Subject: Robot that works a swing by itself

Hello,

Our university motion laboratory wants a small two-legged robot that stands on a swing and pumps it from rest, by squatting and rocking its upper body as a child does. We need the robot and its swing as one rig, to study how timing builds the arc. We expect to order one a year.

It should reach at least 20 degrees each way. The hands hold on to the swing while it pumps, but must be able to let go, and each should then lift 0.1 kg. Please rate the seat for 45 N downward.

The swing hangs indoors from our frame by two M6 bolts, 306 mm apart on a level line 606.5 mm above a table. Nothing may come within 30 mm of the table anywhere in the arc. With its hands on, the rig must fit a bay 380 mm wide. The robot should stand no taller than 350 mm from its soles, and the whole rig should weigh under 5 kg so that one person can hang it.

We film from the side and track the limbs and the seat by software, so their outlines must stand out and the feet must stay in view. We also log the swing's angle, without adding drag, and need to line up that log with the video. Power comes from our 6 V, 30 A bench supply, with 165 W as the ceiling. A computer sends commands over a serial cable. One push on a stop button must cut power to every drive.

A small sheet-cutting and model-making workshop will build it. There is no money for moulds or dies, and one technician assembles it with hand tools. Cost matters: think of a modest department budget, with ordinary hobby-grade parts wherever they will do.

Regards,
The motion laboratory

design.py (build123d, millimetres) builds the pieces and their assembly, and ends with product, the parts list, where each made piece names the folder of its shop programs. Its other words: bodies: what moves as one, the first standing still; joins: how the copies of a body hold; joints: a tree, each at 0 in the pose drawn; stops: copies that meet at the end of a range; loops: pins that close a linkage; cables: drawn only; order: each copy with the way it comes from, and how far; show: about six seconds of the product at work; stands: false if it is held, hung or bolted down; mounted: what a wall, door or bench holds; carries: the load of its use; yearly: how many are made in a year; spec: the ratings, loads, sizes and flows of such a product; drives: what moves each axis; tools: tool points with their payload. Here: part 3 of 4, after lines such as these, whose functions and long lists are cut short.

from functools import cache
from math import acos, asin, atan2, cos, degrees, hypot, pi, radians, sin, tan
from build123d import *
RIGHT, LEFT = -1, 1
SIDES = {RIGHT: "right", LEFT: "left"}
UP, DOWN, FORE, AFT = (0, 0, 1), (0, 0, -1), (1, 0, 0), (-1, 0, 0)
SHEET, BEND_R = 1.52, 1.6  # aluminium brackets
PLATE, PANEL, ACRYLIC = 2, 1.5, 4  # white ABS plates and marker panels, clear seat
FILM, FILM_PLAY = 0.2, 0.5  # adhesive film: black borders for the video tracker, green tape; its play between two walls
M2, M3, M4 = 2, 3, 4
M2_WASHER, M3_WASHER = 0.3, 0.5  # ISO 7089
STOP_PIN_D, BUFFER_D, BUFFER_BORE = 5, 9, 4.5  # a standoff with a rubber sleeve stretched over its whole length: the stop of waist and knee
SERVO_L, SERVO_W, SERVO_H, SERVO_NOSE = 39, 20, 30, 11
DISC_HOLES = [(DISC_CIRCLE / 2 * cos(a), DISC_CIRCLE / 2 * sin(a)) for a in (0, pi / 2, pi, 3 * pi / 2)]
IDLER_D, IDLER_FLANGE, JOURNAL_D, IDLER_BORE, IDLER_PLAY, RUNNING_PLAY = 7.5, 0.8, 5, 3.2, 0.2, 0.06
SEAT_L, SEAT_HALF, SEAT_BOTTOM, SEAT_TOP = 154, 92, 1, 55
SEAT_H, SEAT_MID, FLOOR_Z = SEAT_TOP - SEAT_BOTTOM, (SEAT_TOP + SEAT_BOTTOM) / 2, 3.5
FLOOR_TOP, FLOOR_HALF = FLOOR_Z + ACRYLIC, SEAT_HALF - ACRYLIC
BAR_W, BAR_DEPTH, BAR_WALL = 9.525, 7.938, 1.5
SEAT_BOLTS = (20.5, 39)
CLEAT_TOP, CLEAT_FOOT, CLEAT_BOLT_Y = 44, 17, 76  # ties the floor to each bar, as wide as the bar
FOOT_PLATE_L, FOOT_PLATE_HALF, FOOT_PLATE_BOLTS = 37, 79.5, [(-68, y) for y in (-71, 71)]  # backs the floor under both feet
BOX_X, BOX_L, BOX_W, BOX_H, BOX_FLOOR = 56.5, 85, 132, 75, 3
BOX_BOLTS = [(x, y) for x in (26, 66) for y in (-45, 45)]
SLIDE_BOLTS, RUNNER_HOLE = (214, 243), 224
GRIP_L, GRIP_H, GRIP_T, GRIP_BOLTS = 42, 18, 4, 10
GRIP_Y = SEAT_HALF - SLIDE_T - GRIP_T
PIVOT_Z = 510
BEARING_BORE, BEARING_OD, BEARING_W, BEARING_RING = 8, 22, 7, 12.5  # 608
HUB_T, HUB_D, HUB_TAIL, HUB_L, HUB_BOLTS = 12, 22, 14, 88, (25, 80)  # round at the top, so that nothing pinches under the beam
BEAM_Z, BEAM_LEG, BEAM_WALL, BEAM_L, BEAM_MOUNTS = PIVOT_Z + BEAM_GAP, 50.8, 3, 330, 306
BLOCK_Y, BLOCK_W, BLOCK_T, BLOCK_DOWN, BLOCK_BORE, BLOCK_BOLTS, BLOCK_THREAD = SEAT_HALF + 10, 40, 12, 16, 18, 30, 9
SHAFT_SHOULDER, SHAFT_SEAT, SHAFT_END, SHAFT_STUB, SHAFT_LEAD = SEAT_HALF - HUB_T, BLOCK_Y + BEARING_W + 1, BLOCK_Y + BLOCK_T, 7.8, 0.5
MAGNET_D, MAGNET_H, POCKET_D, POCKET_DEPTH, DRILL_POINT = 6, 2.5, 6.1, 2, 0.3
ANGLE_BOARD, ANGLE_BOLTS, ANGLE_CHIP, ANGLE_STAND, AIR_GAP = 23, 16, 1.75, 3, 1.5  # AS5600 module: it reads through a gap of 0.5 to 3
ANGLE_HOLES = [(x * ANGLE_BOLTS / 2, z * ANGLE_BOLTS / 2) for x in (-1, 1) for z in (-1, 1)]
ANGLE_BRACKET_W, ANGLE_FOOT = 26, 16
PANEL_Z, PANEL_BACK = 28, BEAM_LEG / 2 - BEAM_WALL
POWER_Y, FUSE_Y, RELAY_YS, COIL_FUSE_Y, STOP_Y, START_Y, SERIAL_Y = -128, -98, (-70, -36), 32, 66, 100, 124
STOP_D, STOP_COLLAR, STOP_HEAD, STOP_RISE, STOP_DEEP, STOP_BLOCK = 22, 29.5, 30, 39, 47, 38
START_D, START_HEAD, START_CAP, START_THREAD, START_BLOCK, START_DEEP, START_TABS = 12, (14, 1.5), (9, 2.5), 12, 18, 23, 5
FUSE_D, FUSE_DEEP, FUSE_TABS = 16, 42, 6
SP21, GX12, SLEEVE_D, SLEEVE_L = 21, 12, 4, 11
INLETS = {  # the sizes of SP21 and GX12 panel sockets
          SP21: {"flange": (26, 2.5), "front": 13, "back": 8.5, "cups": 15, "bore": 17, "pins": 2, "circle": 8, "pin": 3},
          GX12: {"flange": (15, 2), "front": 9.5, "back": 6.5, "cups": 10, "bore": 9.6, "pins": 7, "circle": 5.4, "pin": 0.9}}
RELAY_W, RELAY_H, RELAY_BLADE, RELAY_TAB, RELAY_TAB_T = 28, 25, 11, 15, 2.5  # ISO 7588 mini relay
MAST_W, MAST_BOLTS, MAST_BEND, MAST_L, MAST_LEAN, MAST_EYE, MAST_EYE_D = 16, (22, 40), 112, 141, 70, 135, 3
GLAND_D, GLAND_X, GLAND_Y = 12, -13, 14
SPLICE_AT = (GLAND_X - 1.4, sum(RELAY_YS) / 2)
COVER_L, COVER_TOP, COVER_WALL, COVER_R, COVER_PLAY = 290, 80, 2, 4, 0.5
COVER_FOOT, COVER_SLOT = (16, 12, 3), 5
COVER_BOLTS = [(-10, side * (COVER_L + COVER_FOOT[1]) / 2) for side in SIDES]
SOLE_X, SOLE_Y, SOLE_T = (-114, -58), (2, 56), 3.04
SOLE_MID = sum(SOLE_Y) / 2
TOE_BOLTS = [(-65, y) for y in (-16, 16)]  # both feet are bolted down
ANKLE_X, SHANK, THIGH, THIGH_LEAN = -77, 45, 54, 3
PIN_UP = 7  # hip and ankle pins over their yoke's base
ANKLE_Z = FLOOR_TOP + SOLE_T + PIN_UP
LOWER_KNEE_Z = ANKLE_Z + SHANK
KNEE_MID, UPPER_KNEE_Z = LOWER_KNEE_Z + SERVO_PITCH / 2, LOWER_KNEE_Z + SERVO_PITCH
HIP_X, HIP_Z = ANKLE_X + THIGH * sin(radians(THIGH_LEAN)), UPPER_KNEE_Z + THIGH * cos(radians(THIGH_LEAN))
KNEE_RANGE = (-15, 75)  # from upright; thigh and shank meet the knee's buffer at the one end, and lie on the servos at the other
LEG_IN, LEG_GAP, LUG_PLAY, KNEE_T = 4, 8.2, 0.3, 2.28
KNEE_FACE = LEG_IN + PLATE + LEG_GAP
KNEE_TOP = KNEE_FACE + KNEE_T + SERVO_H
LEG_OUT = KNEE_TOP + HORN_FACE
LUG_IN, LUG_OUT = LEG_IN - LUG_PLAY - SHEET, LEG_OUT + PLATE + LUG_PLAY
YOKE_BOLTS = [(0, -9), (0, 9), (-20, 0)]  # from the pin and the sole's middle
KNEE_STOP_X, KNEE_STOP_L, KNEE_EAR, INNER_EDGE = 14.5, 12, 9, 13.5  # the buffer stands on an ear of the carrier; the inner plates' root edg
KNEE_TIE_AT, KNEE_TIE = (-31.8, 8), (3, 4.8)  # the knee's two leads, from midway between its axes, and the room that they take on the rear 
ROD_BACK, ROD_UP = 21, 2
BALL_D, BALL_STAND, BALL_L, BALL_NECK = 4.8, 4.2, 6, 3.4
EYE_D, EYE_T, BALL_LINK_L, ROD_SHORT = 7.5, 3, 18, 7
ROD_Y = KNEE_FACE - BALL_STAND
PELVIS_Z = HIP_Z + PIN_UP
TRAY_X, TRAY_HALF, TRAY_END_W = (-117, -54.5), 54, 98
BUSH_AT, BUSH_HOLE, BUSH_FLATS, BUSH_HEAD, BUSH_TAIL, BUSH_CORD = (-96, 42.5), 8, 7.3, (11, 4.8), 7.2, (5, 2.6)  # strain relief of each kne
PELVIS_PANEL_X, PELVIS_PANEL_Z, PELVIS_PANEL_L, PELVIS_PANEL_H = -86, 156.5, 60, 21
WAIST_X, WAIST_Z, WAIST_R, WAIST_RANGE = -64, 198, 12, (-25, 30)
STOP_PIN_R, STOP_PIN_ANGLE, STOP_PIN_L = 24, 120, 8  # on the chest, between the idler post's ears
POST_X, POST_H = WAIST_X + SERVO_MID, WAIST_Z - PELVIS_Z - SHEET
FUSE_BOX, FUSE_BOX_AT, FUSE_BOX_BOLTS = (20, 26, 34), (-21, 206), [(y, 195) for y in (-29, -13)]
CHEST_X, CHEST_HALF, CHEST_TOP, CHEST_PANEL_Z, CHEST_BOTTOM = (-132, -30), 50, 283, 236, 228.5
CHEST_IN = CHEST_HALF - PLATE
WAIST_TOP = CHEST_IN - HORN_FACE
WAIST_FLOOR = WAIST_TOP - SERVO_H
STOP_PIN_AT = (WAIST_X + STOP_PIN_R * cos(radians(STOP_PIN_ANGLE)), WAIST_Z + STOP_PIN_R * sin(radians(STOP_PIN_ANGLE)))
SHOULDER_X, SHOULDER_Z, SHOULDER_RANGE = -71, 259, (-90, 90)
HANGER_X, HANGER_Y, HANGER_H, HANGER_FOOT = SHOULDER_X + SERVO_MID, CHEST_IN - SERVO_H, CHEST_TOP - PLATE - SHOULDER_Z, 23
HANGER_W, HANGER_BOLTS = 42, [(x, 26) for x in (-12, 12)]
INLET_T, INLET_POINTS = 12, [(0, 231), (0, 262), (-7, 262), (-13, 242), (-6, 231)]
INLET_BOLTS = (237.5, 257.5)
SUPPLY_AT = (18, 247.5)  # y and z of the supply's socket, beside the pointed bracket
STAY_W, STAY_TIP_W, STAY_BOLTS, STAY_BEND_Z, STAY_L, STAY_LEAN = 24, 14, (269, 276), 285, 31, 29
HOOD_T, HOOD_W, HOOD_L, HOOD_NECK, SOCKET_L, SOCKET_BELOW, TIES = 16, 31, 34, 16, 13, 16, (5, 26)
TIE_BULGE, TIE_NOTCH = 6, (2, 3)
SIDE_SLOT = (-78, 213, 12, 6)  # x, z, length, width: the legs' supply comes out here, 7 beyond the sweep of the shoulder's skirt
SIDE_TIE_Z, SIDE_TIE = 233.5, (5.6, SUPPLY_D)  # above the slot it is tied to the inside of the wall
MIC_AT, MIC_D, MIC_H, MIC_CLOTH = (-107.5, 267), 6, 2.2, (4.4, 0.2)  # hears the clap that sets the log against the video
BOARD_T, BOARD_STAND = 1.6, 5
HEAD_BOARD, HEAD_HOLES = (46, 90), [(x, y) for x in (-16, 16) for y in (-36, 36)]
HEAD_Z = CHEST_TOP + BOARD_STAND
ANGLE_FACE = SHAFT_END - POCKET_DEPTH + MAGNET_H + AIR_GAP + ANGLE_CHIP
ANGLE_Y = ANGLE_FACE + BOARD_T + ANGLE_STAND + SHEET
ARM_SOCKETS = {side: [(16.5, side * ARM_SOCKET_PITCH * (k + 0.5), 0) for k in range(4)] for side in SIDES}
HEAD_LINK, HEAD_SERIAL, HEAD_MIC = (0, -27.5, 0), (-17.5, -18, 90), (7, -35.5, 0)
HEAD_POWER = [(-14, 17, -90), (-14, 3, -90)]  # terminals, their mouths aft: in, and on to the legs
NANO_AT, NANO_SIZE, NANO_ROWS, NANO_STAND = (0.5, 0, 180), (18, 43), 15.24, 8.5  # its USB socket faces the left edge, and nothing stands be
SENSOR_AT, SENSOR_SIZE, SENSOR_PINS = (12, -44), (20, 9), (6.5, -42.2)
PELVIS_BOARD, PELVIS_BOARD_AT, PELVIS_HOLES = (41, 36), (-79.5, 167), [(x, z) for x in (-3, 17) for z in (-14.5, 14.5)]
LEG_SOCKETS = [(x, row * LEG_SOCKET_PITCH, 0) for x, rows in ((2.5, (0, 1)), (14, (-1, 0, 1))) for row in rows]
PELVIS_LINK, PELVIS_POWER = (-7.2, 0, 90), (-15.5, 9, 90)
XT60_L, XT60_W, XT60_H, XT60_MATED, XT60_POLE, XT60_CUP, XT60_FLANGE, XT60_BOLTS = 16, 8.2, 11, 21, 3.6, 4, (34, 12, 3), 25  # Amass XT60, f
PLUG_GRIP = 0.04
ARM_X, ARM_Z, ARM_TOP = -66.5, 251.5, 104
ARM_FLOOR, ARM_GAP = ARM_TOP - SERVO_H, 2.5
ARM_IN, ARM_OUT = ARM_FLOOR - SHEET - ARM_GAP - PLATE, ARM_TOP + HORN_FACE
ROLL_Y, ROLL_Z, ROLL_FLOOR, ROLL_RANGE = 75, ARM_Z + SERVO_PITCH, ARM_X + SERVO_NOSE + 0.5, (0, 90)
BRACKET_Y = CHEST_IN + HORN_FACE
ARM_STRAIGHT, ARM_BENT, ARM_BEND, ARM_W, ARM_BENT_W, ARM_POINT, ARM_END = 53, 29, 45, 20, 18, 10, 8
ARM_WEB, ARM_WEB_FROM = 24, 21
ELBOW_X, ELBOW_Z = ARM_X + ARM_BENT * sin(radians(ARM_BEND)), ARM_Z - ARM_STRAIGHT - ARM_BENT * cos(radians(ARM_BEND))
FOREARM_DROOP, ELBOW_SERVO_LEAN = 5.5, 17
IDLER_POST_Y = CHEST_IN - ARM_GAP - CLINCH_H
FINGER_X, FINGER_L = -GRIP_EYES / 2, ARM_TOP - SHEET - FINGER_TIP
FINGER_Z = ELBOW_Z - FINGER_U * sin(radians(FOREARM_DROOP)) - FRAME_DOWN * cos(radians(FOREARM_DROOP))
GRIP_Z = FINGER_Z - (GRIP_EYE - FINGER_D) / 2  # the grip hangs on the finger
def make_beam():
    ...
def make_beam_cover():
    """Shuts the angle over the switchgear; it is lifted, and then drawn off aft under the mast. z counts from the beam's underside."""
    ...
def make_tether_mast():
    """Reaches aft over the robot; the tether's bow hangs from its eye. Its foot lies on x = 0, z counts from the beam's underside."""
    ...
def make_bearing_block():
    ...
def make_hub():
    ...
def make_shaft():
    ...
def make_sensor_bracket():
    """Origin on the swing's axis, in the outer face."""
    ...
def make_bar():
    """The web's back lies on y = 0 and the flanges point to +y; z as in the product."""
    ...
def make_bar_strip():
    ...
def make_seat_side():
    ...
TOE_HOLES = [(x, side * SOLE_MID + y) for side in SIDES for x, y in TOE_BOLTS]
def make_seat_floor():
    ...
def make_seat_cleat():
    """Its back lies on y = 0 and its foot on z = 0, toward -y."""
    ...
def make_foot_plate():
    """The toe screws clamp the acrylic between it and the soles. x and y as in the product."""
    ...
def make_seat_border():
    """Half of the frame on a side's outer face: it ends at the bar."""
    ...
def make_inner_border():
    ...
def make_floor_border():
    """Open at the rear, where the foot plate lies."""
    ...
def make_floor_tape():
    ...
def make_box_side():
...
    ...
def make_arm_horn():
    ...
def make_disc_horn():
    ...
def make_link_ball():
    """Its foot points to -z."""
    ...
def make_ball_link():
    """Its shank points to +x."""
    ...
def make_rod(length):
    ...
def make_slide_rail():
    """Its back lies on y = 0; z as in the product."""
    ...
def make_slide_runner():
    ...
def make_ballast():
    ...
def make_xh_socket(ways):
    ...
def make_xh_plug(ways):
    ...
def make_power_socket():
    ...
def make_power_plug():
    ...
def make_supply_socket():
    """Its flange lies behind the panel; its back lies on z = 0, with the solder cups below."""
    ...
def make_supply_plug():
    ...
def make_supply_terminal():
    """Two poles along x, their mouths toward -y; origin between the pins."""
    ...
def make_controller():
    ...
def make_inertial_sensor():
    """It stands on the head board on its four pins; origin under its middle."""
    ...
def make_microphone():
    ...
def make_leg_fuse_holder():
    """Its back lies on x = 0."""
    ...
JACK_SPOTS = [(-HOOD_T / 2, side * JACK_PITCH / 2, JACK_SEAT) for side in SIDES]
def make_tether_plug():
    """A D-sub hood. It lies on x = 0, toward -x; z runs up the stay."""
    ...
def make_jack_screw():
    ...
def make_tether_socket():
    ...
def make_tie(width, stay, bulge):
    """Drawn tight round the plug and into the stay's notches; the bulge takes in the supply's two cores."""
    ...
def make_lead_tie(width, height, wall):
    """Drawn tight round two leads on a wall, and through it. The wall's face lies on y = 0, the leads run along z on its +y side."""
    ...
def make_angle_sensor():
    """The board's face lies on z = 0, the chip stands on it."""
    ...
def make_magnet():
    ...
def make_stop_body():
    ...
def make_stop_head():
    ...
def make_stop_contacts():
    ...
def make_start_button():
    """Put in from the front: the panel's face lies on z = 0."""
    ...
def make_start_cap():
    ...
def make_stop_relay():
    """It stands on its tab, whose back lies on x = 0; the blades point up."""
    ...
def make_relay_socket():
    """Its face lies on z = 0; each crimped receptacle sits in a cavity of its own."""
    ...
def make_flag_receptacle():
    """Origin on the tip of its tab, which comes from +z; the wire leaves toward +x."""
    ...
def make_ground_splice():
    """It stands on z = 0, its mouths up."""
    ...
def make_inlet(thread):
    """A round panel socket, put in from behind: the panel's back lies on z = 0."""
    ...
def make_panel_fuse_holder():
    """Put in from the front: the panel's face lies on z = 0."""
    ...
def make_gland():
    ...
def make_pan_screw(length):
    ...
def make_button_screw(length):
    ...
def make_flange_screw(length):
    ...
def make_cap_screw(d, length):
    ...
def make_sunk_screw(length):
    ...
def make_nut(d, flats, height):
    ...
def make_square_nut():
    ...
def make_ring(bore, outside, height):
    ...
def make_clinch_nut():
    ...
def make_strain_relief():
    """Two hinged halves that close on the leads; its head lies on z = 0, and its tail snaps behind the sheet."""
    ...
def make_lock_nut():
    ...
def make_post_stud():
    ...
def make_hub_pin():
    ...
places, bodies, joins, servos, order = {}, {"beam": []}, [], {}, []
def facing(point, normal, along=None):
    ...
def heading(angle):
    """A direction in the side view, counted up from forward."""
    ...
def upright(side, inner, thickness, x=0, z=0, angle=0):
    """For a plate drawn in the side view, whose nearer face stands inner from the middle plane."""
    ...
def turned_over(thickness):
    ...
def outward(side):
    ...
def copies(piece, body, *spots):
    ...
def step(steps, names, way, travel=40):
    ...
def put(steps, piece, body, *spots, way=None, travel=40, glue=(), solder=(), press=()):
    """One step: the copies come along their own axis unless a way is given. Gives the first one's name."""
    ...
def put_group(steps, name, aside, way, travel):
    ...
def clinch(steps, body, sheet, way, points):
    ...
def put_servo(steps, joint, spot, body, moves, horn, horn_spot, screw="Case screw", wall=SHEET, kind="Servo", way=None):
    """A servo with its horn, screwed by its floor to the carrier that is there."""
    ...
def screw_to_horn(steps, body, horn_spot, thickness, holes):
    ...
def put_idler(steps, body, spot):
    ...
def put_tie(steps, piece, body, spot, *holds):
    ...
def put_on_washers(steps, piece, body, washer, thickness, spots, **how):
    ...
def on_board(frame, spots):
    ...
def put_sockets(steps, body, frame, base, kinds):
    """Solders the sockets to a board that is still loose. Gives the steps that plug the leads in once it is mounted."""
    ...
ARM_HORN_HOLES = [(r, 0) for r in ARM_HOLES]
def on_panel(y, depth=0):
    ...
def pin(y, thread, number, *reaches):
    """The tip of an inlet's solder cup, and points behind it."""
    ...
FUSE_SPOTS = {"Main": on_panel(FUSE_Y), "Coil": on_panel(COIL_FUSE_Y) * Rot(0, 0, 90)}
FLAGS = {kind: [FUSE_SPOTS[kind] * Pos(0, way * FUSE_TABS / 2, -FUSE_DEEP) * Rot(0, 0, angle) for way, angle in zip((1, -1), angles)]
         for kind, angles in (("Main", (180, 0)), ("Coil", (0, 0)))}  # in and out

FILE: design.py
def build_pivot():
    top = BEAM_Z + BEAM_WALL
    beam = put(order, "Beam", "beam", Pos(0, 0, BEAM_Z))
    clinch(order, "beam", beam, DOWN, [(x, y, BEAM_Z) for x, y in COVER_BOLTS])
    clinch(order, "beam", beam, FORE, [(BEAM_LEG / 2, y, top + RELAY_TAB / 2) for y in RELAY_YS])
    axle = []
    shaft = put(axle, "Shaft", "swing", facing((0, 0, PIVOT_Z), outward(LEFT), FORE))
    for side in SIDES:
        out, middle = outward(side), SHAFT_SHOULDER + HUB_T / 2
        hub = put(axle, "Hub", "swing", upright(side, middle, 0, 0, PIVOT_Z), way=out, travel=60)
        put(axle, "Hub pin", "swing", facing((0, side * middle, PIVOT_Z), FORE, UP), press=[hub, shaft])
        seat = facing((0, side * BLOCK_Y, PIVOT_Z), out)
        rings = copies("Bearing inner ring", "swing", seat) + copies("Bearing outer ring", "beam", seat)
        step(axle, rings, out)
        joins.append([rings[0], shaft, "press"])
        put(axle, "Bearing block", "beam", facing((0, side * BLOCK_Y, PIVOT_Z), outward(-side), (side, 0, 0)), way=out)
    put(axle, "Magnet", "swing", facing((0, SHAFT_END - POCKET_DEPTH, PIVOT_Z), outward(LEFT)), glue=[shaft])
    put_group(order, "axle", axle, DOWN, 40)
    put(order, "Block screw", "beam", *[Pos(x, side * (BLOCK_Y + BLOCK_T / 2), top) for side in SIDES for x in (-BLOCK_BOLTS / 2, BLOCK_BOLTS / 2)], travel=70)

    sensor, face = [], facing((0, ANGLE_FACE, PIVOT_Z), outward(RIGHT), FORE)
    foot_bolts = [(way * ANGLE_BOLTS / 2, ANGLE_Y + ANGLE_FOOT / 2) for way in (-1, 1)]
    bracket = put(sensor, "Sensor bracket", "beam", Pos(0, ANGLE_Y, PIVOT_Z))
    clinch(sensor, "beam", bracket, DOWN, [(x, y, BEAM_Z - SHEET) for x, y in foot_bolts])
    clinch(sensor, "beam", bracket, outward(LEFT), [(x, ANGLE_Y, PIVOT_Z + z) for x, z in ANGLE_HOLES])
    put(sensor, "Angle sensor spacer", "beam", *[face * Pos(x, y, -BOARD_T - ANGLE_STAND) for x, y in ANGLE_HOLES])
    put(sensor, "Angle sensor", "beam", face)
    put(sensor, "Angle sensor screw", "beam", *[face * Pos(x, y) for x, y in ANGLE_HOLES])
    put_group(order, "angle sensor", sensor, DOWN, 40)
    put(order, "Bracket screw", "beam", *[Pos(x, y, top) for x, y in foot_bolts], travel=70)

    step(order, copies("Stop button", "beam", on_panel(STOP_Y)) + copies("Stop button head", "beam", on_panel(STOP_Y)), FORE)
    put(order, "Stop button nut", "beam", on_panel(STOP_Y, BEAM_WALL + 6), way=AFT, travel=60)
    put(order, "Stop button contacts", "beam", on_panel(STOP_Y), way=AFT, travel=60)
    step(order, copies("Start button", "beam", on_panel(START_Y)) + copies("Start button cap", "beam", on_panel(START_Y)), FORE)
    put(order, "Start button nut", "beam", on_panel(START_Y, BEAM_WALL + 3), way=AFT, travel=60)
    for (kind, spot), nut in zip(FUSE_SPOTS.items(), ("Fuse holder nut", "Coil fuse nut")):
        holder = put(order, f"{kind} fuse holder", "beam", spot)
        put(order, nut, "beam", spot * Pos(0, 0, -BEAM_WALL - 3), way=AFT, travel=60)
        put(order, "Flag receptacle", "beam", *FLAGS[kind], way=AFT, travel=20, press=[holder])
    for kind, y in (("Serial inlet", SERIAL_Y), ("Power inlet", POWER_Y)):
        inlet = put(order, kind, "beam", on_panel(y, BEAM_WALL), way=AFT, travel=70)
        put(order, f"{kind} nut", "beam", on_panel(y))
    put(order, "Cup sleeve", "beam", *[facing(pin(POWER_Y, SP21, k, INLETS[SP21]["back"] - INLETS[SP21]["cups"])[1], AFT) for k in (0, 1)], press=[inlet])
    for y in RELAY_YS:
        relay = put(order, "Stop relay", "beam", Pos(PANEL_BACK, y, top), way=AFT, travel=60)
        put_on_washers(order, "Relay screw", "beam", "Relay washer", M3_WASHER, [facing((PANEL_BACK - RELAY_TAB_T, y, top + RELAY_TAB / 2), AFT)], travel=60)
        put(order, "Relay socket", "beam", Pos(PANEL_BACK - RELAY_W / 2, y, top + RELAY_TAB + RELAY_H), press=[relay])
    put(order, "Ground splice", "beam", Pos(*SPLICE_AT, top), travel=70, glue=[beam])
    put(order, "Gland", "beam", *[Pos(GLAND_X, side * GLAND_Y, top) for side in SIDES], travel=70)
    put(order, "Gland nut", "beam", *[facing((GLAND_X, side * GLAND_Y, BEAM_Z), DOWN, outward(LEFT)) for side in SIDES])
    hanger = []
    mast = put(hanger, "Tether mast", "beam", Pos(PANEL_BACK, 0, BEAM_Z))
    clinch(hanger, "beam", mast, AFT, [(PANEL_BACK - SHEET, 0, BEAM_Z + z) for z in MAST_BOLTS])
    put_group(order, "mast", hanger, UP, 50)
    put(order, "Mast screw", "beam", *[facing((BEAM_LEG / 2, 0, BEAM_Z + z), FORE) for z in MAST_BOLTS])
    order.append({"put": copies("Beam cover", "beam", Pos(0, 0, BEAM_Z)), "path": [(0, 0, COVER_TOP - BEAM_LEG - COVER_WALL), (-BEAM_LEG - 5, 0, 0)]})
    put(order, "Cover screw", "beam", *[Pos(x, y, top + COVER_FOOT[2]) for x, y in COVER_BOLTS], travel=90)
    return beam


def build_seat():
    steps = []
    floor = put(steps, "Seat floor", "swing", Pos(0, 0, FLOOR_Z))
    for side in SIDES:
        wall = put(steps, "Seat side", "swing", upright(side, FLOOR_HALF, ACRYLIC), way=outward(side), glue=[floor])
        put(steps, "Inner border", "swing", upright(side, FLOOR_HALF - FILM, FILM), way=UP, travel=60, glue=[wall])
        put(steps, "Seat border", "swing", *[upright(side, SEAT_HALF, FILM, 0, SEAT_MID, angle) for angle in (0, 180)], way=outward(side), glue=[wall])
    put(steps, "Floor border", "swing", Pos(0, 0, FLOOR_Z - FILM), way=DOWN, glue=[floor])
    put(steps, "Floor tape", "swing", Pos(0, 0, FLOOR_TOP), travel=60, glue=[floor])
    put(steps, "Foot plate", "swing", Pos(0, 0, FLOOR_Z - SOLE_T), way=DOWN)
    put(steps, "Foot plate screw", "swing", *[facing((x, y, FLOOR_Z - SOLE_T), DOWN) for x, y in FOOT_PLATE_BOLTS])
    put_on_washers(steps, "Foot plate nut", "swing", "Seat washer", M3_WASHER, [Pos(x, y, FLOOR_TOP) for x, y in FOOT_PLATE_BOLTS], travel=60)
    for side, name in SIDES.items():
        tie = []
        cleat = put(tie, "Seat cleat", "swing", Pos(0, side * FLOOR_HALF, FLOOR_TOP) * Rot(0, 0, 90 - 90 * side))
        clinch(tie, "swing", cleat, UP, [(0, side * CLEAT_BOLT_Y, FLOOR_TOP + SHEET)])
        put_group(steps, f"{name} cleat", tie, outward(-side), 20)
    put_on_washers(steps, "Cleat screw", "swing", "Seat washer", M3_WASHER, [facing((0, side * CLEAT_BOLT_Y, FLOOR_Z), DOWN) for side in SIDES])

    box, middle = [], FLOOR_TOP + BOX_H / 2
    bottom = put(box, "Box floor", "swing", Pos(BOX_X, 0, FLOOR_TOP))
    ends = [facing((BOX_X + way * (BOX_L / 2 - PLATE), 0, middle), (way, 0, 0), outward(way)) for way in (-1, 1)]
    walls = [put(box, "Box end", "swing", end, glue=[bottom]) for end in ends]
    for side in SIDES:
        walls.append(put(box, "Box side", "swing", upright(side, BOX_W / 2 - PLATE, PLATE, BOX_X, middle), way=outward(side), glue=[bottom] + walls[:2]))
        put(box, "Box side border", "swing", upright(side, BOX_W / 2, FILM, BOX_X, middle), way=outward(side), glue=walls[-1:])
    for end, wall in zip(ends, walls):
        put(box, "Box end border", "swing", end * Pos(0, 0, PLATE), glue=[wall])
    put_group(steps, "box", box, UP, 60)
    put(steps, "Box screw", "swing", *[Pos(x, y, FLOOR_TOP + BOX_FLOOR) for x, y in BOX_BOLTS], travel=90)
    put_on_washers(steps, "Box nut", "swing", "Seat washer", M3_WASHER, [facing((x, y, FLOOR_Z), DOWN, outward(LEFT)) for x, y in BOX_BOLTS])
    joins.append([put(steps, "Ballast", "swing", Pos(BOX_X, 0, FLOOR_TOP + BOX_FLOOR), travel=90), bottom, "rests"])
    lid = []
    rim = put(lid, "Box rim", "swing", Pos(BOX_X, 0, FLOOR_TOP + BOX_H))
    put(lid, "Rim spigot", "swing", Pos(BOX_X, 0, FLOOR_TOP + BOX_H - PLATE), way=DOWN, glue=[rim])
    put_group(steps, "rim", lid, UP, 20)
    joins.extend([rim, wall, "rests"] for wall in walls)
    return steps


def build_swing():
    for side, name in SIDES.items():
        out, inward = outward(side), outward(-side)
        bar = put(order, "Bar", "swing", Pos(0, side * SEAT_HALF, 0) * Rot(0, 0, 90 - 90 * side), way=out)
        put(order, "Hub screw", "swing", *[facing((0, side * (SEAT_HALF + BAR_WALL), PIVOT_Z - down), out) for down in HUB_BOLTS])
        rail = Pos(0, side * SEAT_HALF, 0) * Rot(0, 0, 90 + 90 * side)
        step(order, copies("Slide rail", "swing", rail) + copies("Slide runner", f"{name} grip", rail), inward)
        put(order, "Slide screw", "swing", *[facing((0, side * (SEAT_HALF - 1.95), z), inward) for z in SLIDE_BOLTS])
        put(order, "Slide nut", "swing", *[facing((0, side * (SEAT_HALF + BAR_WALL), z), out, FORE) for z in SLIDE_BOLTS])
        put(order, "Grip", f"{name} grip", facing((0, side * GRIP_Y, GRIP_Z), out, FORE), way=inward)
        put(order, "Grip screw", f"{name} grip", *[facing((0, side * GRIP_Y, GRIP_Z + way * GRIP_BOLTS / 2), inward) for way in (-1, 1)])
        if side == RIGHT:
            put(order, "Bar strip", "swing", upright(side, SEAT_HALF + BAR_DEPTH, FILM), glue=[bar])
    put_group(order, "seat", build_seat(), DOWN, 100)
    for side in SIDES:
        put(order, "Seat screw", "swing", *[facing((0, side * (SEAT_HALF + BAR_WALL), z), outward(side)) for z in SEAT_BOLTS])
        put(order, "Seat nut", "swing", *[facing((0, side * (FLOOR_HALF - SHEET), z), outward(-side), FORE) for z in SEAT_BOLTS], travel=10)

def build_leg(side):
    name, out, inward, steps = SIDES[side], outward(side), outward(-side), []
    knee, foot = "knees", "swing"
    carrier = put(steps, "Knee carrier", knee, upright(side, KNEE_FACE, KNEE_T, ANKLE_X, KNEE_MID))
    stop = facing((ANKLE_X + KNEE_STOP_X, side * KNEE_FACE, KNEE_MID), inward)
    stop_pin = put(steps, "Knee stop pin", knee, stop, travel=15)
    put(steps, "Knee stop screw", knee, stop * Pos(0, 0, -KNEE_T) * Rot(180, 0, 0))
    put(steps, "Knee buffer", knee, stop, travel=15, press=[stop_pin])
    put_tie(steps, "Knee tie", knee, Pos(ANKLE_X + KNEE_TIE_AT[0], side * (KNEE_FACE + KNEE_T), KNEE_MID + KNEE_TIE_AT[1]) * Rot(0, 0, 90 - 90 * side), carrier)
    links = (("shank", "lower", LOWER_KNEE_Z, SHANK, -90, foot, (ANKLE_X, ANKLE_Z), ROD_UP),
             ("thigh", "upper", UPPER_KNEE_Z, THIGH, 90 - THIGH_LEAN, "pelvis", (HIP_X, HIP_Z), -ROD_UP))
    for link, level, z, _, angle, *_ in links:
        centre = (ANKLE_X, side * KNEE_TOP, z)
        put_servo(steps, f"{name} {level} knee", facing(centre, out, FORE), knee, f"{name} {link}", "Arm horn", facing(centre, out, heading(angle)), "Knee case screw", KNEE_T)
    for link, level, z, length, angle, base, (pin_x, pin_z), rod_up in links:
        body, centre = f"{name} {link}", (ANKLE_X, side * KNEE_TOP, z)

        def plate(inner, thickness):
            if link == "thigh":
                return upright(side, inner, thickness, ANKLE_X, z, -THIGH_LEAN)
            return upright(side, inner, thickness, ANKLE_X, z) * turned_over(thickness)
        outer = put(steps, f"Outer {link}", body, plate(LEG_OUT, PLATE), way=out)
        screw_to_horn(steps, body, facing(centre, out, heading(angle)), PLATE, ARM_HORN_HOLES)
        padded, face = [], plate((LEG_OUT + LEG_IN + PLATE) / 2, 0) * WEB_ON_LINK * Rot(-90, 0, 0)
        brace = put(padded, "Leg web", body, face, glue=[outer])
        put(padded, "Knee rest", body, face * Rot(180, 0, 0), glue=[brace])
        put_group(steps, f"{body} web", padded, inward, 40)
        put(steps, "Axle", base, facing((pin_x, side * (LUG_OUT - AXLE_L / 2), pin_z), inward), travel=70)
        idler = facing((ANKLE_X, side * KNEE_FACE, z), inward, FORE)
        put(steps, "Knee idler", knee, idler)
        put(steps, f"Inner {link}", body, plate(LEG_IN, PLATE), way=inward, glue=[brace])
        put_on_washers(steps, "Knee idler screw", knee, "Knee idler washer", M3_WASHER, [idler * Pos(0, 0, KNEE_IDLER_L)])
        put(steps, f"{link.title()} border", body, plate(LEG_OUT + PLATE, FILM), way=out, glue=[outer])
        fork, up = [], 1 if link == "shank" else -1
        yoke = put(fork, f"{SIDES[up * side].title()} yoke", base, facing((pin_x, 0, pin_z - up * PIN_UP), (0, 0, up), FORE))
        clinch(fork, base, yoke, (0, 0, up), [(pin_x + x, side * (SOLE_MID + y), pin_z - up * (PIN_UP - SHEET)) for x, y in YOKE_BOLTS])
        put_group(steps, f"{body} yoke", fork, (0, 0, -up), 40)
        put(steps, "Axle screw", base, facing((pin_x, side * (LUG_OUT + SHEET), pin_z), out))
        put(steps, "Axle screw", base, facing((pin_x, side * LUG_IN, pin_z), inward))

        rod, along, back = [], heading(angle), heading(angle + 180)
        near, far = Vector(ANKLE_X - ROD_BACK, side * ROD_Y, z + rod_up), Vector(pin_x - ROD_BACK, side * ROD_Y, pin_z + rod_up)
        put(rod, f"{link.title()} rod", f"{body} rod", facing(far - Vector(along) * ROD_SHORT, along))
        ends = ((facing(near, inward, along), knee, back), (facing(far, inward, back), base, along))
        for spot, holder, way in ends:
            put(rod, "Rod nut", f"{body} rod", facing((spot * Pos(BALL_LINK_L, 0, 0)).position, spot.x_axis.direction, out), way=way)
            step(rod, copies("Ball link", f"{body} rod", spot) + copies("Link ball", holder, spot), way)
        put_group(steps, f"{body} rod", rod, inward, 30)
        for screw, (spot, holder, _) in zip(("Ball screw", "Yoke ball screw"), ends):
            put(steps, screw, holder, spot * Pos(0, 0, BALL_L - BALL_STAND))
        put(steps, "Yoke ball nut", base, facing((far.X, side * (KNEE_FACE + SHEET), far.Z), out, FORE), travel=10)
    loose = []
    sole = put(loose, "Sole", foot, Pos(ANKLE_X, side * SOLE_MID, FLOOR_TOP))
    clinch(loose, foot, sole, UP, [(x, side * SOLE_MID + y, FLOOR_TOP + SOLE_T) for x, y in TOE_BOLTS])
    put_group(steps, f"{name} sole", loose, DOWN, 40)
    put(steps, "Sole screw", foot, *[facing((ANKLE_X + x, side * SOLE_MID + y, FLOOR_TOP), DOWN) for x, y in YOKE_BOLTS])
    put(steps, "Sole border", foot, upright(side, SOLE_Y[1], FILM, 0, FLOOR_TOP), way=out, glue=[sole])
    return steps


PELVIS_FRAME = upright(RIGHT, WAIST_FLOOR + BOARD_STAND, BOARD_T, *PELVIS_BOARD_AT)
HEAD_FRAME = Pos(HANGER_X, 0, HEAD_Z)
SUPPLY_FRAME = facing((CHEST_X[0] + XT60_H, *SUPPLY_AT), AFT, UP)
WAIST_SPOT = facing((WAIST_X, -WAIST_TOP, WAIST_Z), outward(RIGHT), FORE)
TETHER_FRAME = Pos(CHEST_X[0] - SHEET / 2, 0, STAY_BEND_Z) * Rot(0, STAY_LEAN, 0) * Pos(-SHEET / 2, 0, 0)


def shoulder_spot(side):
    return facing((SHOULDER_X, side * CHEST_IN, SHOULDER_Z), outward(side), FORE)


def build_lower_body():
    steps, floor = [], PELVIS_Z + SHEET
    tray = put(steps, "Pelvis tray", "pelvis", Pos(0, 0, PELVIS_Z))
    put(steps, "Post stud", "pelvis", *[Pos(x, y, PELVIS_Z) for x, y in POST_STUDS], way=DOWN, press=[tray])
    for side in SIDES:
        joins.append([put(steps, "Strain relief", "pelvis", Pos(BUSH_AT[0], side * BUSH_AT[1], floor)), tray, "snap"])
    for side, name in SIDES.items():
        put_group(steps, f"{name} leg", build_leg(side), DOWN, 40)
        put(steps, "Yoke screw", "pelvis", *[Pos(HIP_X + x, side * (SOLE_MID + y), floor) for x, y in (YOKE_BOLTS if side == RIGHT else YOKE_BOLTS[2:])], travel=70)
    pivot = []
    plate = put(pivot, "Idler post", "pelvis", Location())
    clinch(pivot, "pelvis", plate, outward(LEFT), [(WAIST_X, IDLER_POST_Y, WAIST_Z)])
    put_group(steps, "idler post", pivot, UP, 70)
    put(steps, "Idler post screw", "pelvis", *[Pos(HIP_X, SOLE_MID + y, floor + SHEET) for _, y in YOKE_BOLTS[:2]], travel=90)

    post, filled, holes = [], [], [PELVIS_FRAME * Pos(x, y) for x, y in PELVIS_HOLES]
    put(post, "Waist post", "pelvis", Pos(POST_X, -WAIST_FLOOR, floor))
    put_servo(post, "waist", WAIST_SPOT, "pelvis", "chest", "Waist horn", WAIST_SPOT, kind="Waist servo")
    put(post, "Pelvis board standoff", "pelvis", *[hole * Pos(0, 0, -BOARD_STAND) for hole in holes])
    put_on_washers(post, "Pelvis board screw", "pelvis", "Board washer", M2_WASHER, [hole * Pos(0, 0, -BOARD_STAND - SHEET) * Rot(180, 0, 0) for hole in holes])
    base = put(filled, "Pelvis board", "pelvis", PELVIS_FRAME)
    plugs = put_sockets(filled, "pelvis", PELVIS_FRAME, base, {"Servo": LEG_SOCKETS, "Link": [PELVIS_LINK], "Power": [PELVIS_POWER]})
    put_group(post, "pelvis board", filled, outward(RIGHT), 40)
    put_on_washers(post, "Pelvis board screw", "pelvis", "Board washer", M2_WASHER, [hole * Pos(0, 0, BOARD_T) for hole in holes])
    put_group(steps, "waist servo", post + plugs, UP, 80)
    put(steps, "Post nut", "pelvis", *[Pos(x, y, floor + SHEET) for x, y in POST_STUDS], travel=80)
    for side in SIDES:
        panel = put(steps, "Pelvis panel", "pelvis", upright(side, TRAY_HALF, PANEL, PELVIS_PANEL_X, PELVIS_PANEL_Z), way=outward(side), glue=[tray])
        put(steps, "Pelvis border", "pelvis", upright(side, TRAY_HALF + PANEL, FILM, PELVIS_PANEL_X, PELVIS_PANEL_Z), way=outward(side), glue=[panel])
    put(steps, "Leg fuse holder", "pelvis", Pos(TRAY_X[0] + SHEET, *FUSE_BOX_AT))
    put(steps, "Back cover", "pelvis", Location(Plane.YZ.offset(TRAY_X[0] - PLATE)), way=AFT)
    put(steps, "Fuse holder screw", "pelvis", *[facing((TRAY_X[0] - PLATE, y, z), AFT) for y, z in FUSE_BOX_BOLTS])
    return steps


def build_chest():
    steps, rear, inside = [], [], CHEST_X[0] + PLATE
    top = put(steps, "Chest top", "chest", Pos(0, 0, CHEST_TOP - PLATE))
    for side, name in SIDES.items():
        hanger = []
        angle = put(hanger, "Shoulder hanger", "chest", Pos(HANGER_X, side * HANGER_Y, CHEST_TOP - PLATE) * Rot(0, 0, 90 - 90 * side))
        clinch(hanger, "chest", angle, DOWN, [(HANGER_X + x, side * y, CHEST_TOP - PLATE - SHEET) for x, y in HANGER_BOLTS + HEAD_HOLES if y > 0])
        put_servo(hanger, f"{name} shoulder pitch", shoulder_spot(side), "chest", f"{name} shoulder", "Disc horn", shoulder_spot(side))
        put_group(steps, f"{name} shoulder servo", hanger, DOWN, 40)
        put(steps, "Hanger screw", "chest", *[Pos(HANGER_X + x, side * y, CHEST_TOP) for x, y in HANGER_BOLTS])
    back = put(rear, "Chest back", "chest", Location(Plane.YZ.offset(CHEST_X[0])))
    put(rear, "Inlet bracket", "chest", upright(RIGHT, -INLET_T / 2, INLET_T, CHEST_X[0]), way=AFT)
    put(rear, "Inlet screw", "chest", *[facing((inside, 0, z), FORE) for z in INLET_BOLTS])
    loose = []
    stay = put(loose, "Tether stay", "chest", Pos(CHEST_X[0], 0, STAY_BEND_Z))
    clinch(loose, "chest", stay, AFT, [(CHEST_X[0] - SHEET, 0, z) for z in STAY_BOLTS])
    put_group(rear, "tether stay", loose, AFT, 40)
    put(rear, "Stay screw", "chest", *[facing((inside, 0, z), FORE) for z in STAY_BOLTS])
    inlet = put(rear, "Supply socket", "chest", SUPPLY_FRAME, way=FORE)
    put(rear, "Supply socket screw", "chest", *[SUPPLY_FRAME * Pos(way * XT60_BOLTS / 2, 0, XT60_H) for way in (-1, 1)])
    put_group(steps, "back", rear, AFT, 40)
    joins.append([back, top, "glue"])
    front = put(steps, "Chest front", "chest", Location(Plane.YZ.offset(CHEST_X[1] - PLATE)), glue=[top])
    for side in SIDES:
        wall = put(steps, "Chest side" if side == RIGHT else "Idler chest side", "chest", upright(side, CHEST_IN, PLATE), way=outward(side), glue=[top, back, front])
        edging = put(steps, "Chest border", "chest", upright(side, CHEST_HALF, FILM), way=outward(side), glue=[wall])
        put(steps, "Waist border", "chest", upright(side, CHEST_HALF, FILM), way=outward(side), glue=[wall])
        if side == RIGHT:
            put(steps, "Microphone", "chest", facing((MIC_AT[0], -CHEST_HALF, MIC_AT[1]), outward(side)), glue=[wall])
            put_tie(steps, "Supply tie", "chest", Pos(SIDE_SLOT[0], -CHEST_IN, SIDE_TIE_Z), wall)
            put(steps, "Lead tape", "chest", upright(side, CHEST_HALF + FILM, FILM), glue=[edging])
    stop = facing((STOP_PIN_AT[0], CHEST_IN, STOP_PIN_AT[1]), outward(RIGHT))
    stop_pin = put(steps, "Waist stop pin", "chest", stop, travel=15)
    put(steps, "Stop pin screw", "chest", stop * Pos(0, 0, -PLATE) * Rot(180, 0, 0))
    put(steps, "Waist buffer", "chest", stop, travel=15, press=[stop_pin])

    filled = []
    base = put(filled, "Head board", "chest", HEAD_FRAME)
    put(filled, "Controller", "chest", *on_board(HEAD_FRAME, [NANO_AT]), solder=[base])
    put(filled, "Inertial sensor", "chest", HEAD_FRAME * Pos(*SENSOR_AT, BOARD_T), solder=[base])
    put(filled, "Supply terminal", "chest", *on_board(HEAD_FRAME, HEAD_POWER), solder=[base])
    plugs = put_sockets(filled, "chest", HEAD_FRAME, base, {"Servo": ARM_SOCKETS[RIGHT] + ARM_SOCKETS[LEFT], "Link": [HEAD_LINK], "Serial": [HEAD_SERIAL], "Microphone": [HEAD_MIC]})
    put(steps, "Head board spacer", "chest", *[HEAD_FRAME * Pos(x, y, -BOARD_STAND) for x, y in HEAD_HOLES])
    put_group(steps, "head board", filled, UP, 40)
    put(steps, "Head board screw", "chest", *[HEAD_FRAME * Pos(x, y, BOARD_T) for x, y in HEAD_HOLES])
    steps += plugs
    put(steps, "Supply plug", "chest", SUPPLY_FRAME, press=[inlet])
    hood = put(steps, "Tether plug", "chest", TETHER_FRAME, way=heading(180 - STAY_LEAN))
    put(steps, "Tether socket", "chest", TETHER_FRAME, way=heading(270 - STAY_LEAN), travel=12, press=[hood])
    put(steps, "Jack screw", "chest", *[TETHER_FRAME * Pos(spot) for spot in JACK_SPOTS])
    for piece, height in zip(("Lower tie", "Upper tie"), TIES):
        put_tie(steps, piece, "chest", TETHER_FRAME * Pos(0, 0, height), hood, stay)
    return steps


def elbow_spot(side):
    return facing((ELBOW_X, side * ARM_TOP, ELBOW_Z), outward(side), heading(90 - ELBOW_SERVO_LEAN - FOREARM_DROOP))


def arm_spot(side):
    return facing((ARM_X, side * ARM_TOP, ARM_Z), outward(side), FORE)


def roll_spot(side):
    return facing((ROLL_FLOOR - SERVO_H, side * ROLL_Y, ROLL_Z), AFT, outward(-side))


def build_arm(side):
    name, out, inward = SIDES[side], outward(side), outward(-side)
    shoulder, block, upper, forearm = (f"{name} {link}" for link in ("shoulder", "shoulder block", "upper arm", "forearm"))
    shoulder_horn, elbow_horn = facing(arm_spot(side).position, out, DOWN), facing(elbow_spot(side).position, out, heading(90 + ARM_BEND))

    hand = []
    frame = put(hand, f"{name.title()} forearm", forearm, Pos(ELBOW_X, 0, ELBOW_Z) * Rot(0, FOREARM_DROOP, 0))
    stud = facing((FINGER_X, side * ARM_TOP, FINGER_Z), inward, FORE)
    put(hand, "Finger stud", forearm, stud, way=out, press=[frame])
    put(hand, "Finger", forearm, stud * Pos(0, 0, SHEET))
    case = put_servo(hand, f"{name} elbow", elbow_spot(side), forearm, upper, "Arm horn", elbow_horn)
    put(hand, "Elbow tape", forearm, upright(side, ARM_TOP, FILM, ELBOW_X, ELBOW_Z, 90 - ELBOW_SERVO_LEAN - FOREARM_DROOP), way=out, glue=[case])
    for part, under in (("Forearm", [frame, case]), ("Hand", [frame])):
        panel = put(hand, f"{part} panel", forearm, upright(side, ARM_TOP, PANEL, ELBOW_X, ELBOW_Z, -FOREARM_DROOP), way=out, glue=under)
        put(hand, f"{part} border", forearm, upright(side, ARM_TOP + PANEL, FILM, ELBOW_X, ELBOW_Z, -FOREARM_DROOP), way=out, glue=[panel])

    steps = []
    put(steps, f"{name.title()} shoulder carrier", block, Location())
    put_servo(steps, f"{name} upper arm", arm_spot(side), block, upper, "Arm horn", shoulder_horn, way=AFT)  # lead first
    case = put_servo(steps, f"{name} shoulder roll", roll_spot(side), block, shoulder, "Disc horn", roll_spot(side))
    put(steps, "Shoulder tape", block, upright(side, ROLL_Y + SERVO_L - SERVO_NOSE, FILM, ROLL_FLOOR - SERVO_H / 2, ROLL_Z), way=out, glue=[case])
    outer = put(steps, "Outer arm", upper, upright(side, ARM_OUT, PLATE, ARM_X, ARM_Z), way=out)
    screw_to_horn(steps, upper, shoulder_horn, PLATE, ARM_HORN_HOLES)
    put_group(steps, forearm, hand, inward, 60)
    screw_to_horn(steps, upper, elbow_horn, PLATE, ARM_HORN_HOLES)
    brace = put(steps, "Arm web", upper, facing((ARM_X + ARM_W / 2 - PLATE, side * (ARM_OUT + ARM_IN + PLATE) / 2, ARM_Z - ARM_WEB_FROM - ARM_WEB / 2), FORE, UP), glue=[outer])
    put(steps, "Inner arm", upper, upright(side, ARM_IN, PLATE, ARM_X, ARM_Z), way=inward, glue=[brace])
    put_idler(steps, block, arm_spot(side))
    put_idler(steps, forearm, elbow_spot(side))
    put(steps, "Arm border", upper, upright(side, ARM_OUT + PLATE, FILM, ARM_X, ARM_Z), way=out, glue=[outer])

    bracket = put(order, f"{name.title()} shoulder bracket", shoulder, Location(), way=out, travel=70)
    screw_to_horn(order, shoulder, shoulder_spot(side), SHEET, DISC_HOLES)
    put(order, "Shoulder border", shoulder, upright(side, BRACKET_Y + SHEET, FILM), way=out, travel=70, glue=[bracket])
    put_group(order, f"{name} arm", steps, out, 70)
    screw_to_horn(order, shoulder, roll_spot(side), SHEET, DISC_HOLES)
    put_idler(order, block, roll_spot(side))


BEAM = build_pivot()
build_swing()
trunk = build_lower_body()
put_group(trunk, "chest", build_chest(), UP, 70)
screw_to_horn(trunk, "chest", WAIST_SPOT, PLATE, DISC_HOLES)
put(trunk, "Arm idler", "pelvis", facing((WAIST_X, CHEST_IN - ARM_GAP, WAIST_Z), outward(LEFT)))
put(trunk, "Waist idler screw", "pelvis", facing((WAIST_X, CHEST_HALF + IDLER_PLAY + IDLER_FLANGE, WAIST_Z), outward(LEFT)))
put_group(order, "trunk and legs", trunk, AFT, 120)
put(order, "Toe screw", "swing", *[facing((x, y, FLOOR_Z - SOLE_T), DOWN) for x, y in TOE_HOLES])  # tightened with the legs powered and trimmed
for hand in SIDES:
    build_arm(hand)

if __name__ == "__main__":
    assembly = Compound(children=[
        *[spot * make_beam() for spot in places["Beam"]],  # Beam
        *[spot * make_shaft() for spot in places["Shaft"]],  # Shaft
        *[spot * make_hub() for spot in places["Hub"]],  # Hub
        *[spot * make_hub_pin() for spot in places["Hub pin"]],  # Hub pin
        *[spot * make_ring(BEARING_BORE, BEARING_RING, BEARING_W) for spot in places["Bearing inner ring"]],  # Bearing inner ring
        *[spot * make_ring(BEARING_RING + 0.5, BEARING_OD, BEARING_W) for spot in places["Bearing outer ring"]],  # Bearing outer ring
        *[spot * make_bearing_block() for spot in places["Bearing block"]],  # Bearing block
        *[spot * make_magnet() for spot in places["Magnet"]],  # Magnet
        *[spot * make_cap_screw(M4, 10) for spot in places["Block screw"]],  # Block screw
        *[spot * make_sensor_bracket() for spot in places["Sensor bracket"]],  # Sensor bracket
        *[spot * make_clinch_nut() for spot in places["Clinch nut"]],  # Clinch nut
        *[spot * make_ring(3.2, 6, ANGLE_STAND) for spot in places["Angle sensor spacer"]],  # Angle sensor spacer
        *[spot * make_angle_sensor() for spot in places["Angle sensor"]],  # Angle sensor
        *[spot * make_button_screw(8) for spot in places["Angle sensor screw"]],  # Angle sensor screw
        *[spot * make_button_screw(6) for spot in places["Bracket screw"]],  # Bracket screw
        *[spot * make_stop_body() for spot in places["Stop button"]],  # Stop button
        *[spot * make_stop_head() for spot in places["Stop button head"]],  # Stop button head
        *[spot * make_ring(STOP_D, STOP_COLLAR, 6) for spot in places["Stop button nut"]],  # Stop button nut
        *[spot * make_stop_contacts() for spot in places["Stop button contacts"]],  # Stop button contacts
        *[spot * make_start_button() for spot in places["Start button"]],  # Start button
        *[spot * make_start_cap() for spot in places["Start button cap"]],  # Start button cap
        *[spot * make_nut(START_D, 14, 3) for spot in places["Start button nut"]],  # Start button nut
        *[spot * make_panel_fuse_holder() for spot in places["Main fuse holder"]],  # Main fuse holder
        *[spot * make_nut(FUSE_D, 19, 3) for spot in places["Fuse holder nut"]],  # Fuse holder nut
        *[spot * make_panel_fuse_holder() for spot in places["Coil fuse holder"]],  # Coil fuse holder
        *[spot * make_nut(FUSE_D, 19, 3) for spot in places["Coil fuse nut"]],  # Coil fuse nut
        *[spot * make_flag_receptacle() for spot in places["Flag receptacle"]],  # Flag receptacle
        *[spot * make_inlet(SP21) for spot in places["Power inlet"]],  # Power inlet
        *[spot * make_nut(SP21, 24, 2) for spot in places["Power inlet nut"]],  # Power inlet nut
        *[spot * make_ring(INLETS[SP21]["pin"] - PLUG_GRIP, SLEEVE_D, SLEEVE_L) for spot in places["Cup sleeve"]],  # Cup sleeve
        *[spot * make_inlet(GX12) for spot in places["Serial inlet"]],  # Serial inlet
        *[spot * make_nut(GX12, 14, 2) for spot in places["Serial inlet nut"]],  # Serial inlet nut
        *[spot * make_stop_relay() for spot in places["Stop relay"]],  # Stop relay
        *[spot * make_ring(3.2, 7, M3_WASHER) for spot in places["Relay washer"]],  # Relay washer
        *[spot * make_button_screw(8) for spot in places["Relay screw"]],  # Relay screw
        *[spot * make_relay_socket() for spot in places["Relay socket"]],  # Relay socket
        *[spot * make_ground_splice() for spot in places["Ground splice"]],  # Ground splice
        *[spot * make_gland() for spot in places["Gland"]],  # Gland
        *[spot * make_nut(GLAND_D, 15, 4) for spot in places["Gland nut"]],  # Gland nut
        *[spot * make_tether_mast() for spot in places["Tether mast"]],  # Tether mast
        *[spot * make_button_screw(6) for spot in places["Mast screw"]],  # Mast screw
        *[spot * make_beam_cover() for spot in places["Beam cover"]],  # Beam cover
        *[spot * make_button_screw(8) for spot in places["Cover screw"]],  # Cover screw
        *[spot * make_bar() for spot in places["Bar"]],  # Bar
        *[spot * make_cap_screw(M3, 10) for spot in places["Hub screw"]],  # Hub screw
        *[spot * make_slide_rail() for spot in places["Slide rail"]],  # Slide rail
        *[spot * make_slide_runner() for spot in places["Slide runner"]],  # Slide runner
        *[spot * make_button_screw(6) for spot in places["Slide screw"]],  # Slide screw
        *[spot * make_square_nut() for spot in places["Slide nut"]],  # Slide nut
        *[spot * make_grip() for spot in places["Grip"]],  # Grip
        *[spot * make_button_screw(8) for spot in places["Grip screw"]],  # Grip screw
        *[spot * make_bar_strip() for spot in places["Bar strip"]],  # Bar strip
        *[spot * make_seat_floor() for spot in places["Seat floor"]],  # Seat floor
        *[spot * make_seat_side() for spot in places["Seat side"]],  # Seat side
        *[spot * make_inner_border() for spot in places["Inner border"]],  # Inner border
        *[spot * make_seat_border() for spot in places["Seat border"]],  # Seat border
        *[spot * make_floor_border() for spot in places["Floor border"]],  # Floor border
        *[spot * make_floor_tape() for spot in places["Floor tape"]],  # Floor tape
        *[spot * make_foot_plate() for spot in places["Foot plate"]],  # Foot plate
        *[spot * make_sunk_screw(12) for spot in places["Foot plate screw"]],  # Foot plate screw
        *[spot * make_nut(M3, 5.5, 2.4) for spot in places["Foot plate nut"]],  # Foot plate nut
        *[spot * make_seat_cleat() for spot in places["Seat cleat"]],  # Seat cleat
        *[spot * make_button_screw(8) for spot in places["Cleat screw"]],  # Cleat screw
        *[spot * make_box_floor() for spot in places["Box floor"]],  # Box floor
        *[spot * make_box_end() for spot in places["Box end"]],  # Box end
        *[spot * make_box_side() for spot in places["Box side"]],  # Box side
        *[spot * make_box_side_border() for spot in places["Box side border"]],  # Box side border
        *[spot * make_box_end_border() for spot in places["Box end border"]],  # Box end border
        *[spot * make_sunk_screw(10) for spot in places["Box screw"]],  # Box screw
        *[spot * make_ring(3.2, 7, M3_WASHER) for spot in places["Seat washer"]],  # Seat washer
        *[spot * make_nut(M3, 5.5, 2.4) for spot in places["Box nut"]],  # Box nut
        *[spot * make_ballast() for spot in places["Ballast"]],  # Ballast
        *[spot * make_box_rim() for spot in places["Box rim"]],  # Box rim
        *[spot * make_rim_spigot() for spot in places["Rim spigot"]],  # Rim spigot
        *[spot * make_button_screw(12) for spot in places["Seat screw"]],  # Seat screw
        *[spot * make_lock_nut() for spot in places["Seat nut"]],  # Seat nut
        *[spot * make_pelvis_tray() for spot in places["Pelvis tray"]],  # Pelvis tray
        *[spot * make_post_stud() for spot in places["Post stud"]],  # Post stud
        *[spot * make_strain_relief() for spot in places["Strain relief"]],  # Strain relief
        *[spot * make_knee_carrier() for spot in places["Knee carrier"]],  # Knee carrier
        *[spot * make_ring(M3, STOP_PIN_D, KNEE_STOP_L) for spot in places["Knee stop pin"]],  # Knee stop pin
        *[spot * make_button_screw(8) for spot in places["Knee stop screw"]],  # Knee stop screw
        *[spot * make_ring(BUFFER_BORE, BUFFER_D, KNEE_STOP_L) for spot in places["Knee buffer"]],  # Knee buffer
        *[spot * make_lead_tie(*KNEE_TIE, KNEE_T) for spot in places["Knee tie"]],  # Knee tie
        *[spot * make_servo_case() for spot in places["Servo case"]],  # Servo case
        *[spot * make_servo_output() for spot in places["Servo output"]],  # Servo output
        *[spot * make_arm_horn() for spot in places["Arm horn"]],  # Arm horn
        *[spot * make_pan_screw(8) for spot in places["Knee case screw"]],  # Knee case screw
        *[spot * make_outer_shank() for spot in places["Outer shank"]],  # Outer shank
        *[spot * make_flange_screw(8) for spot in places["Centre screw"]],  # Centre screw
        *[spot * make_pan_screw(4) for spot in places["Horn screw"]],  # Horn screw
        *[spot * make_leg_web() for spot in places["Leg web"]],  # Leg web
        *[spot * make_knee_rest() for spot in places["Knee rest"]],  # Knee rest
        *[spot * make_axle() for spot in places["Axle"]],  # Axle
        *[spot * make_inner_shank() for spot in places["Inner shank"]],  # Inner shank
        *[spot * make_knee_idler() for spot in places["Knee idler"]],  # Knee idler
        *[spot * make_ring(3.2, 7, M3_WASHER) for spot in places["Knee idler washer"]],  # Knee idler washer
        *[spot * make_button_screw(20) for spot in places["Knee idler screw"]],  # Knee idler screw
        *[spot * make_shank_border() for spot in places["Shank border"]],  # Shank border
        *[spot * make_right_yoke() for spot in places["Right yoke"]],  # Right yoke
        *[spot * make_pan_screw(6) for spot in places["Axle screw"]],  # Axle screw
        *[spot * make_rod(SHANK - 2 * ROD_SHORT) for spot in places["Shank rod"]],  # Shank rod
        *[spot * make_nut(M2, 4, 1.6) for spot in places["Rod nut"]],  # Rod nut
        *[spot * make_ball_link() for spot in places["Ball link"]],  # Ball link
        *[spot * make_link_ball() for spot in places["Link ball"]],  # Link ball
        *[spot * make_pan_screw(8) for spot in places["Ball screw"]],  # Ball screw
        *[spot * make_pan_screw(10) for spot in places["Yoke ball screw"]],  # Yoke ball screw
        *[spot * make_nut(M2, 4, 1.6) for spot in places["Yoke ball nut"]],  # Yoke ball nut
        *[spot * make_outer_thigh() for spot in places["Outer thigh"]],  # Outer thigh
        *[spot * make_inner_thigh() for spot in places["Inner thigh"]],  # Inner thigh
        *[spot * make_thigh_border() for spot in places["Thigh border"]],  # Thigh border
        *[spot * make_left_yoke() for spot in places["Left yoke"]],  # Left yoke
        *[spot * make_rod(THIGH - 2 * ROD_SHORT) for spot in places["Thigh rod"]],  # Thigh rod
        *[spot * make_sole() for spot in places["Sole"]],  # Sole
        *[spot * make_sunk_screw(6) for spot in places["Sole screw"]],  # Sole screw
        *[spot * make_sole_border() for spot in places["Sole border"]],  # Sole border
        *[spot * make_button_screw(5) for spot in places["Yoke screw"]],  # Yoke screw
        *[spot * make_idler_post() for spot in places["Idler post"]],  # Idler post
        *[spot * make_button_screw(6) for spot in places["Idler post screw"]],  # Idler post screw
        *[spot * make_waist_post() for spot in places["Waist post"]],  # Waist post
        *[spot * make_servo_case() for spot in places["Waist servo case"]],  # Waist servo case
        *[spot * make_servo_output() for spot in places["Waist servo output"]],  # Waist servo output
        *[spot * make_disc_horn() for spot in places["Waist horn"]],  # Waist horn
        *[spot * make_disc_horn() for spot in places["Disc horn"]],  # Disc horn
        *[spot * make_pan_screw(6) for spot in places["Case screw"]],  # Case screw
        *[spot * make_nut(M2, 4, BOARD_STAND) for spot in places["Pelvis board standoff"]],  # Pelvis board standoff
        *[spot * make_ring(2.2, 5, M2_WASHER) for spot in places["Board washer"]],  # Board washer
        *[spot * make_pan_screw(4) for spot in places["Pelvis board screw"]],  # Pelvis board screw
        *[spot * make_pelvis_board() for spot in places["Pelvis board"]],  # Pelvis board
        *[spot * make_xh_socket(3) for spot in places["Servo socket"]],  # Servo socket
        *[spot * make_xh_plug(3) for spot in places["Servo plug"]],  # Servo plug
        *[spot * make_xh_socket(7) for spot in places["Link socket"]],  # Link socket
        *[spot * make_xh_plug(7) for spot in places["Link plug"]],  # Link plug
        *[spot * make_power_socket() for spot in places["Power socket"]],  # Power socket
        *[spot * make_power_plug() for spot in places["Power plug"]],  # Power plug
        *[spot * make_lock_nut() for spot in places["Post nut"]],  # Post nut
        *[spot * make_pelvis_panel() for spot in places["Pelvis panel"]],  # Pelvis panel
        *[spot * make_pelvis_border() for spot in places["Pelvis border"]],  # Pelvis border
        *[spot * make_leg_fuse_holder() for spot in places["Leg fuse holder"]],  # Leg fuse holder
        *[spot * make_back_cover() for spot in places["Back cover"]],  # Back cover
        *[spot * make_button_screw(10) for spot in places["Fuse holder screw"]],  # Fuse holder screw
        *[spot * make_chest_top() for spot in places["Chest top"]],  # Chest top
        *[spot * make_shoulder_hanger() for spot in places["Shoulder hanger"]],  # Shoulder hanger
        *[spot * make_button_screw(5) for spot in places["Hanger screw"]],  # Hanger screw
        *[spot * make_chest_back() for spot in places["Chest back"]],  # Chest back
        *[spot * make_inlet_bracket() for spot in places["Inlet bracket"]],  # Inlet bracket
        *[spot * make_button_screw(8) for spot in places["Inlet screw"]],  # Inlet screw

        *[spot * make_tether_stay() for spot in places["Tether stay"]],  # Tether stay
        *[spot * make_button_screw(5) for spot in places["Stay screw"]],  # Stay screw
        *[spot * make_supply_socket() for spot in places["Supply socket"]],  # Supply socket
        *[spot * make_button_screw(6) for spot in places["Supply socket screw"]],  # Supply socket screw
        *[spot * make_supply_plug() for spot in places["Supply plug"]],  # Supply plug
        *[spot * make_chest_front() for spot in places["Chest front"]],  # Chest front
        *[spot * make_chest_side() for spot in places["Chest side"]],  # Chest side
        *[spot * make_idler_chest_side() for spot in places["Idler chest side"]],  # Idler chest side
        *[spot * make_ring(M3, STOP_PIN_D, STOP_PIN_L) for spot in places["Waist stop pin"]],  # Waist stop pin
        *[spot * make_flange_screw(8) for spot in places["Stop pin screw"]],  # Stop pin screw
        *[spot * make_ring(BUFFER_BORE, BUFFER_D, STOP_PIN_L) for spot in places["Waist buffer"]],  # Waist buffer
        *[spot * make_button_screw(8) for spot in places["Waist idler screw"]],  # Waist idler screw
        *[spot * make_chest_border() for spot in places["Chest border"]],  # Chest border
        *[spot * make_waist_border() for spot in places["Waist border"]],  # Waist border
        *[spot * make_microphone() for spot in places["Microphone"]],  # Microphone
        *[spot * make_lead_tie(*SIDE_TIE, PLATE) for spot in places["Supply tie"]],  # Supply tie
        *[spot * make_lead_tape() for spot in places["Lead tape"]],  # Lead tape
        *[spot * make_ring(3.2, 6, BOARD_STAND) for spot in places["Head board spacer"]],  # Head board spacer
        *[spot * make_head_board() for spot in places["Head board"]],  # Head board
        *[spot * make_button_screw(12) for spot in places["Head board screw"]],  # Head board screw
        *[spot * make_controller() for spot in places["Controller"]],  # Controller
        *[spot * make_inertial_sensor() for spot in places["Inertial sensor"]],  # Inertial sensor
        *[spot * make_supply_terminal() for spot in places["Supply terminal"]],  # Supply terminal
        *[spot * make_xh_socket(8) for spot in places["Serial socket"]],  # Serial socket
        *[spot * make_xh_plug(8) for spot in places["Serial plug"]],  # Serial plug
        *[spot * make_xh_socket(2) for spot in places["Microphone socket"]],  # Microphone socket
        *[spot * make_xh_plug(2) for spot in places["Microphone plug"]],  # Microphone plug
        *[spot * make_tether_plug() for spot in places["Tether plug"]],  # Tether plug
        *[spot * make_tether_socket() for spot in places["Tether socket"]],  # Tether socket
        *[spot * make_jack_screw() for spot in places["Jack screw"]],  # Jack screw
        *[spot * make_tie(HOOD_W, STAY_W - 2 * TIE_NOTCH[0], 0) for spot in places["Lower tie"]],  # Lower tie
        *[spot * make_tie(HOOD_NECK, STAY_TIP_W - 2 * TIE_NOTCH[0], TIE_BULGE) for spot in places["Upper tie"]],  # Upper tie
        *[spot * make_sunk_screw(12) for spot in places["Toe screw"]],  # Toe screw
        *[spot * make_right_forearm() for spot in places["Right forearm"]],  # Right forearm
        *[spot * make_post_stud() for spot in places["Finger stud"]],  # Finger stud
        *[spot * make_finger() for spot in places["Finger"]],  # Finger
        *[spot * make_elbow_tape() for spot in places["Elbow tape"]],  # Elbow tape
        *[spot * make_forearm_panel() for spot in places["Forearm panel"]],  # Forearm panel
        *[spot * make_forearm_border() for spot in places["Forearm border"]],  # Forearm border
        *[spot * make_hand_panel() for spot in places["Hand panel"]],  # Hand panel
        *[spot * make_hand_border() for spot in places["Hand border"]],  # Hand border
        *[spot * make_right_shoulder_carrier() for spot in places["Right shoulder carrier"]],  # Right shoulder carrier
        *[spot * make_shoulder_tape() for spot in places["Shoulder tape"]],  # Shoulder tape
        *[spot * make_outer_arm() for spot in places["Outer arm"]],  # Outer arm
        *[spot * make_arm_web() for spot in places["Arm web"]],  # Arm web
        *[spot * make_inner_arm() for spot in places["Inner arm"]],  # Inner arm
        *[spot * make_arm_idler() for spot in places["Arm idler"]],  # Arm idler
        *[spot * make_button_screw(14) for spot in places["Arm idler screw"]],  # Arm idler screw
        *[spot * make_arm_border() for spot in places["Arm border"]],  # Arm border
        *[spot * make_right_shoulder_bracket() for spot in places["Right shoulder bracket"]],  # Right shoulder bracket
        *[spot * make_shoulder_border() for spot in places["Shoulder border"]],  # Shoulder border
        *[spot * make_left_forearm() for spot in places["Left forearm"]],  # Left forearm
        *[spot * make_left_shoulder_carrier() for spot in places["Left shoulder carrier"]],  # Left shoulder carrier
        *[spot * make_left_shoulder_bracket() for spot in places["Left shoulder bracket"]],  # Left shoulder bracket
    ])


# ---------------------------------------------------------------- joints

def hinge(name, on, moves, at, axis, limits=None, **more):
    return {"name": name, "type": "hinge", "on": on, "moves": moves, "at": at, "axis": axis, **({"range": list(limits)} if limits else {}), **more}


NOSE_DOWN, NOSE_UP = (0, 1, 0), (0, -1, 0)
# On the swing the joints move together. One axis runs by itself only with the hands out of the grips.
HANDS_OFF = {f"{name} shoulder roll": 75 for name in SIDES.values()}
UPPER_RANGE = [angle + THIGH_LEAN for angle in KNEE_RANGE]
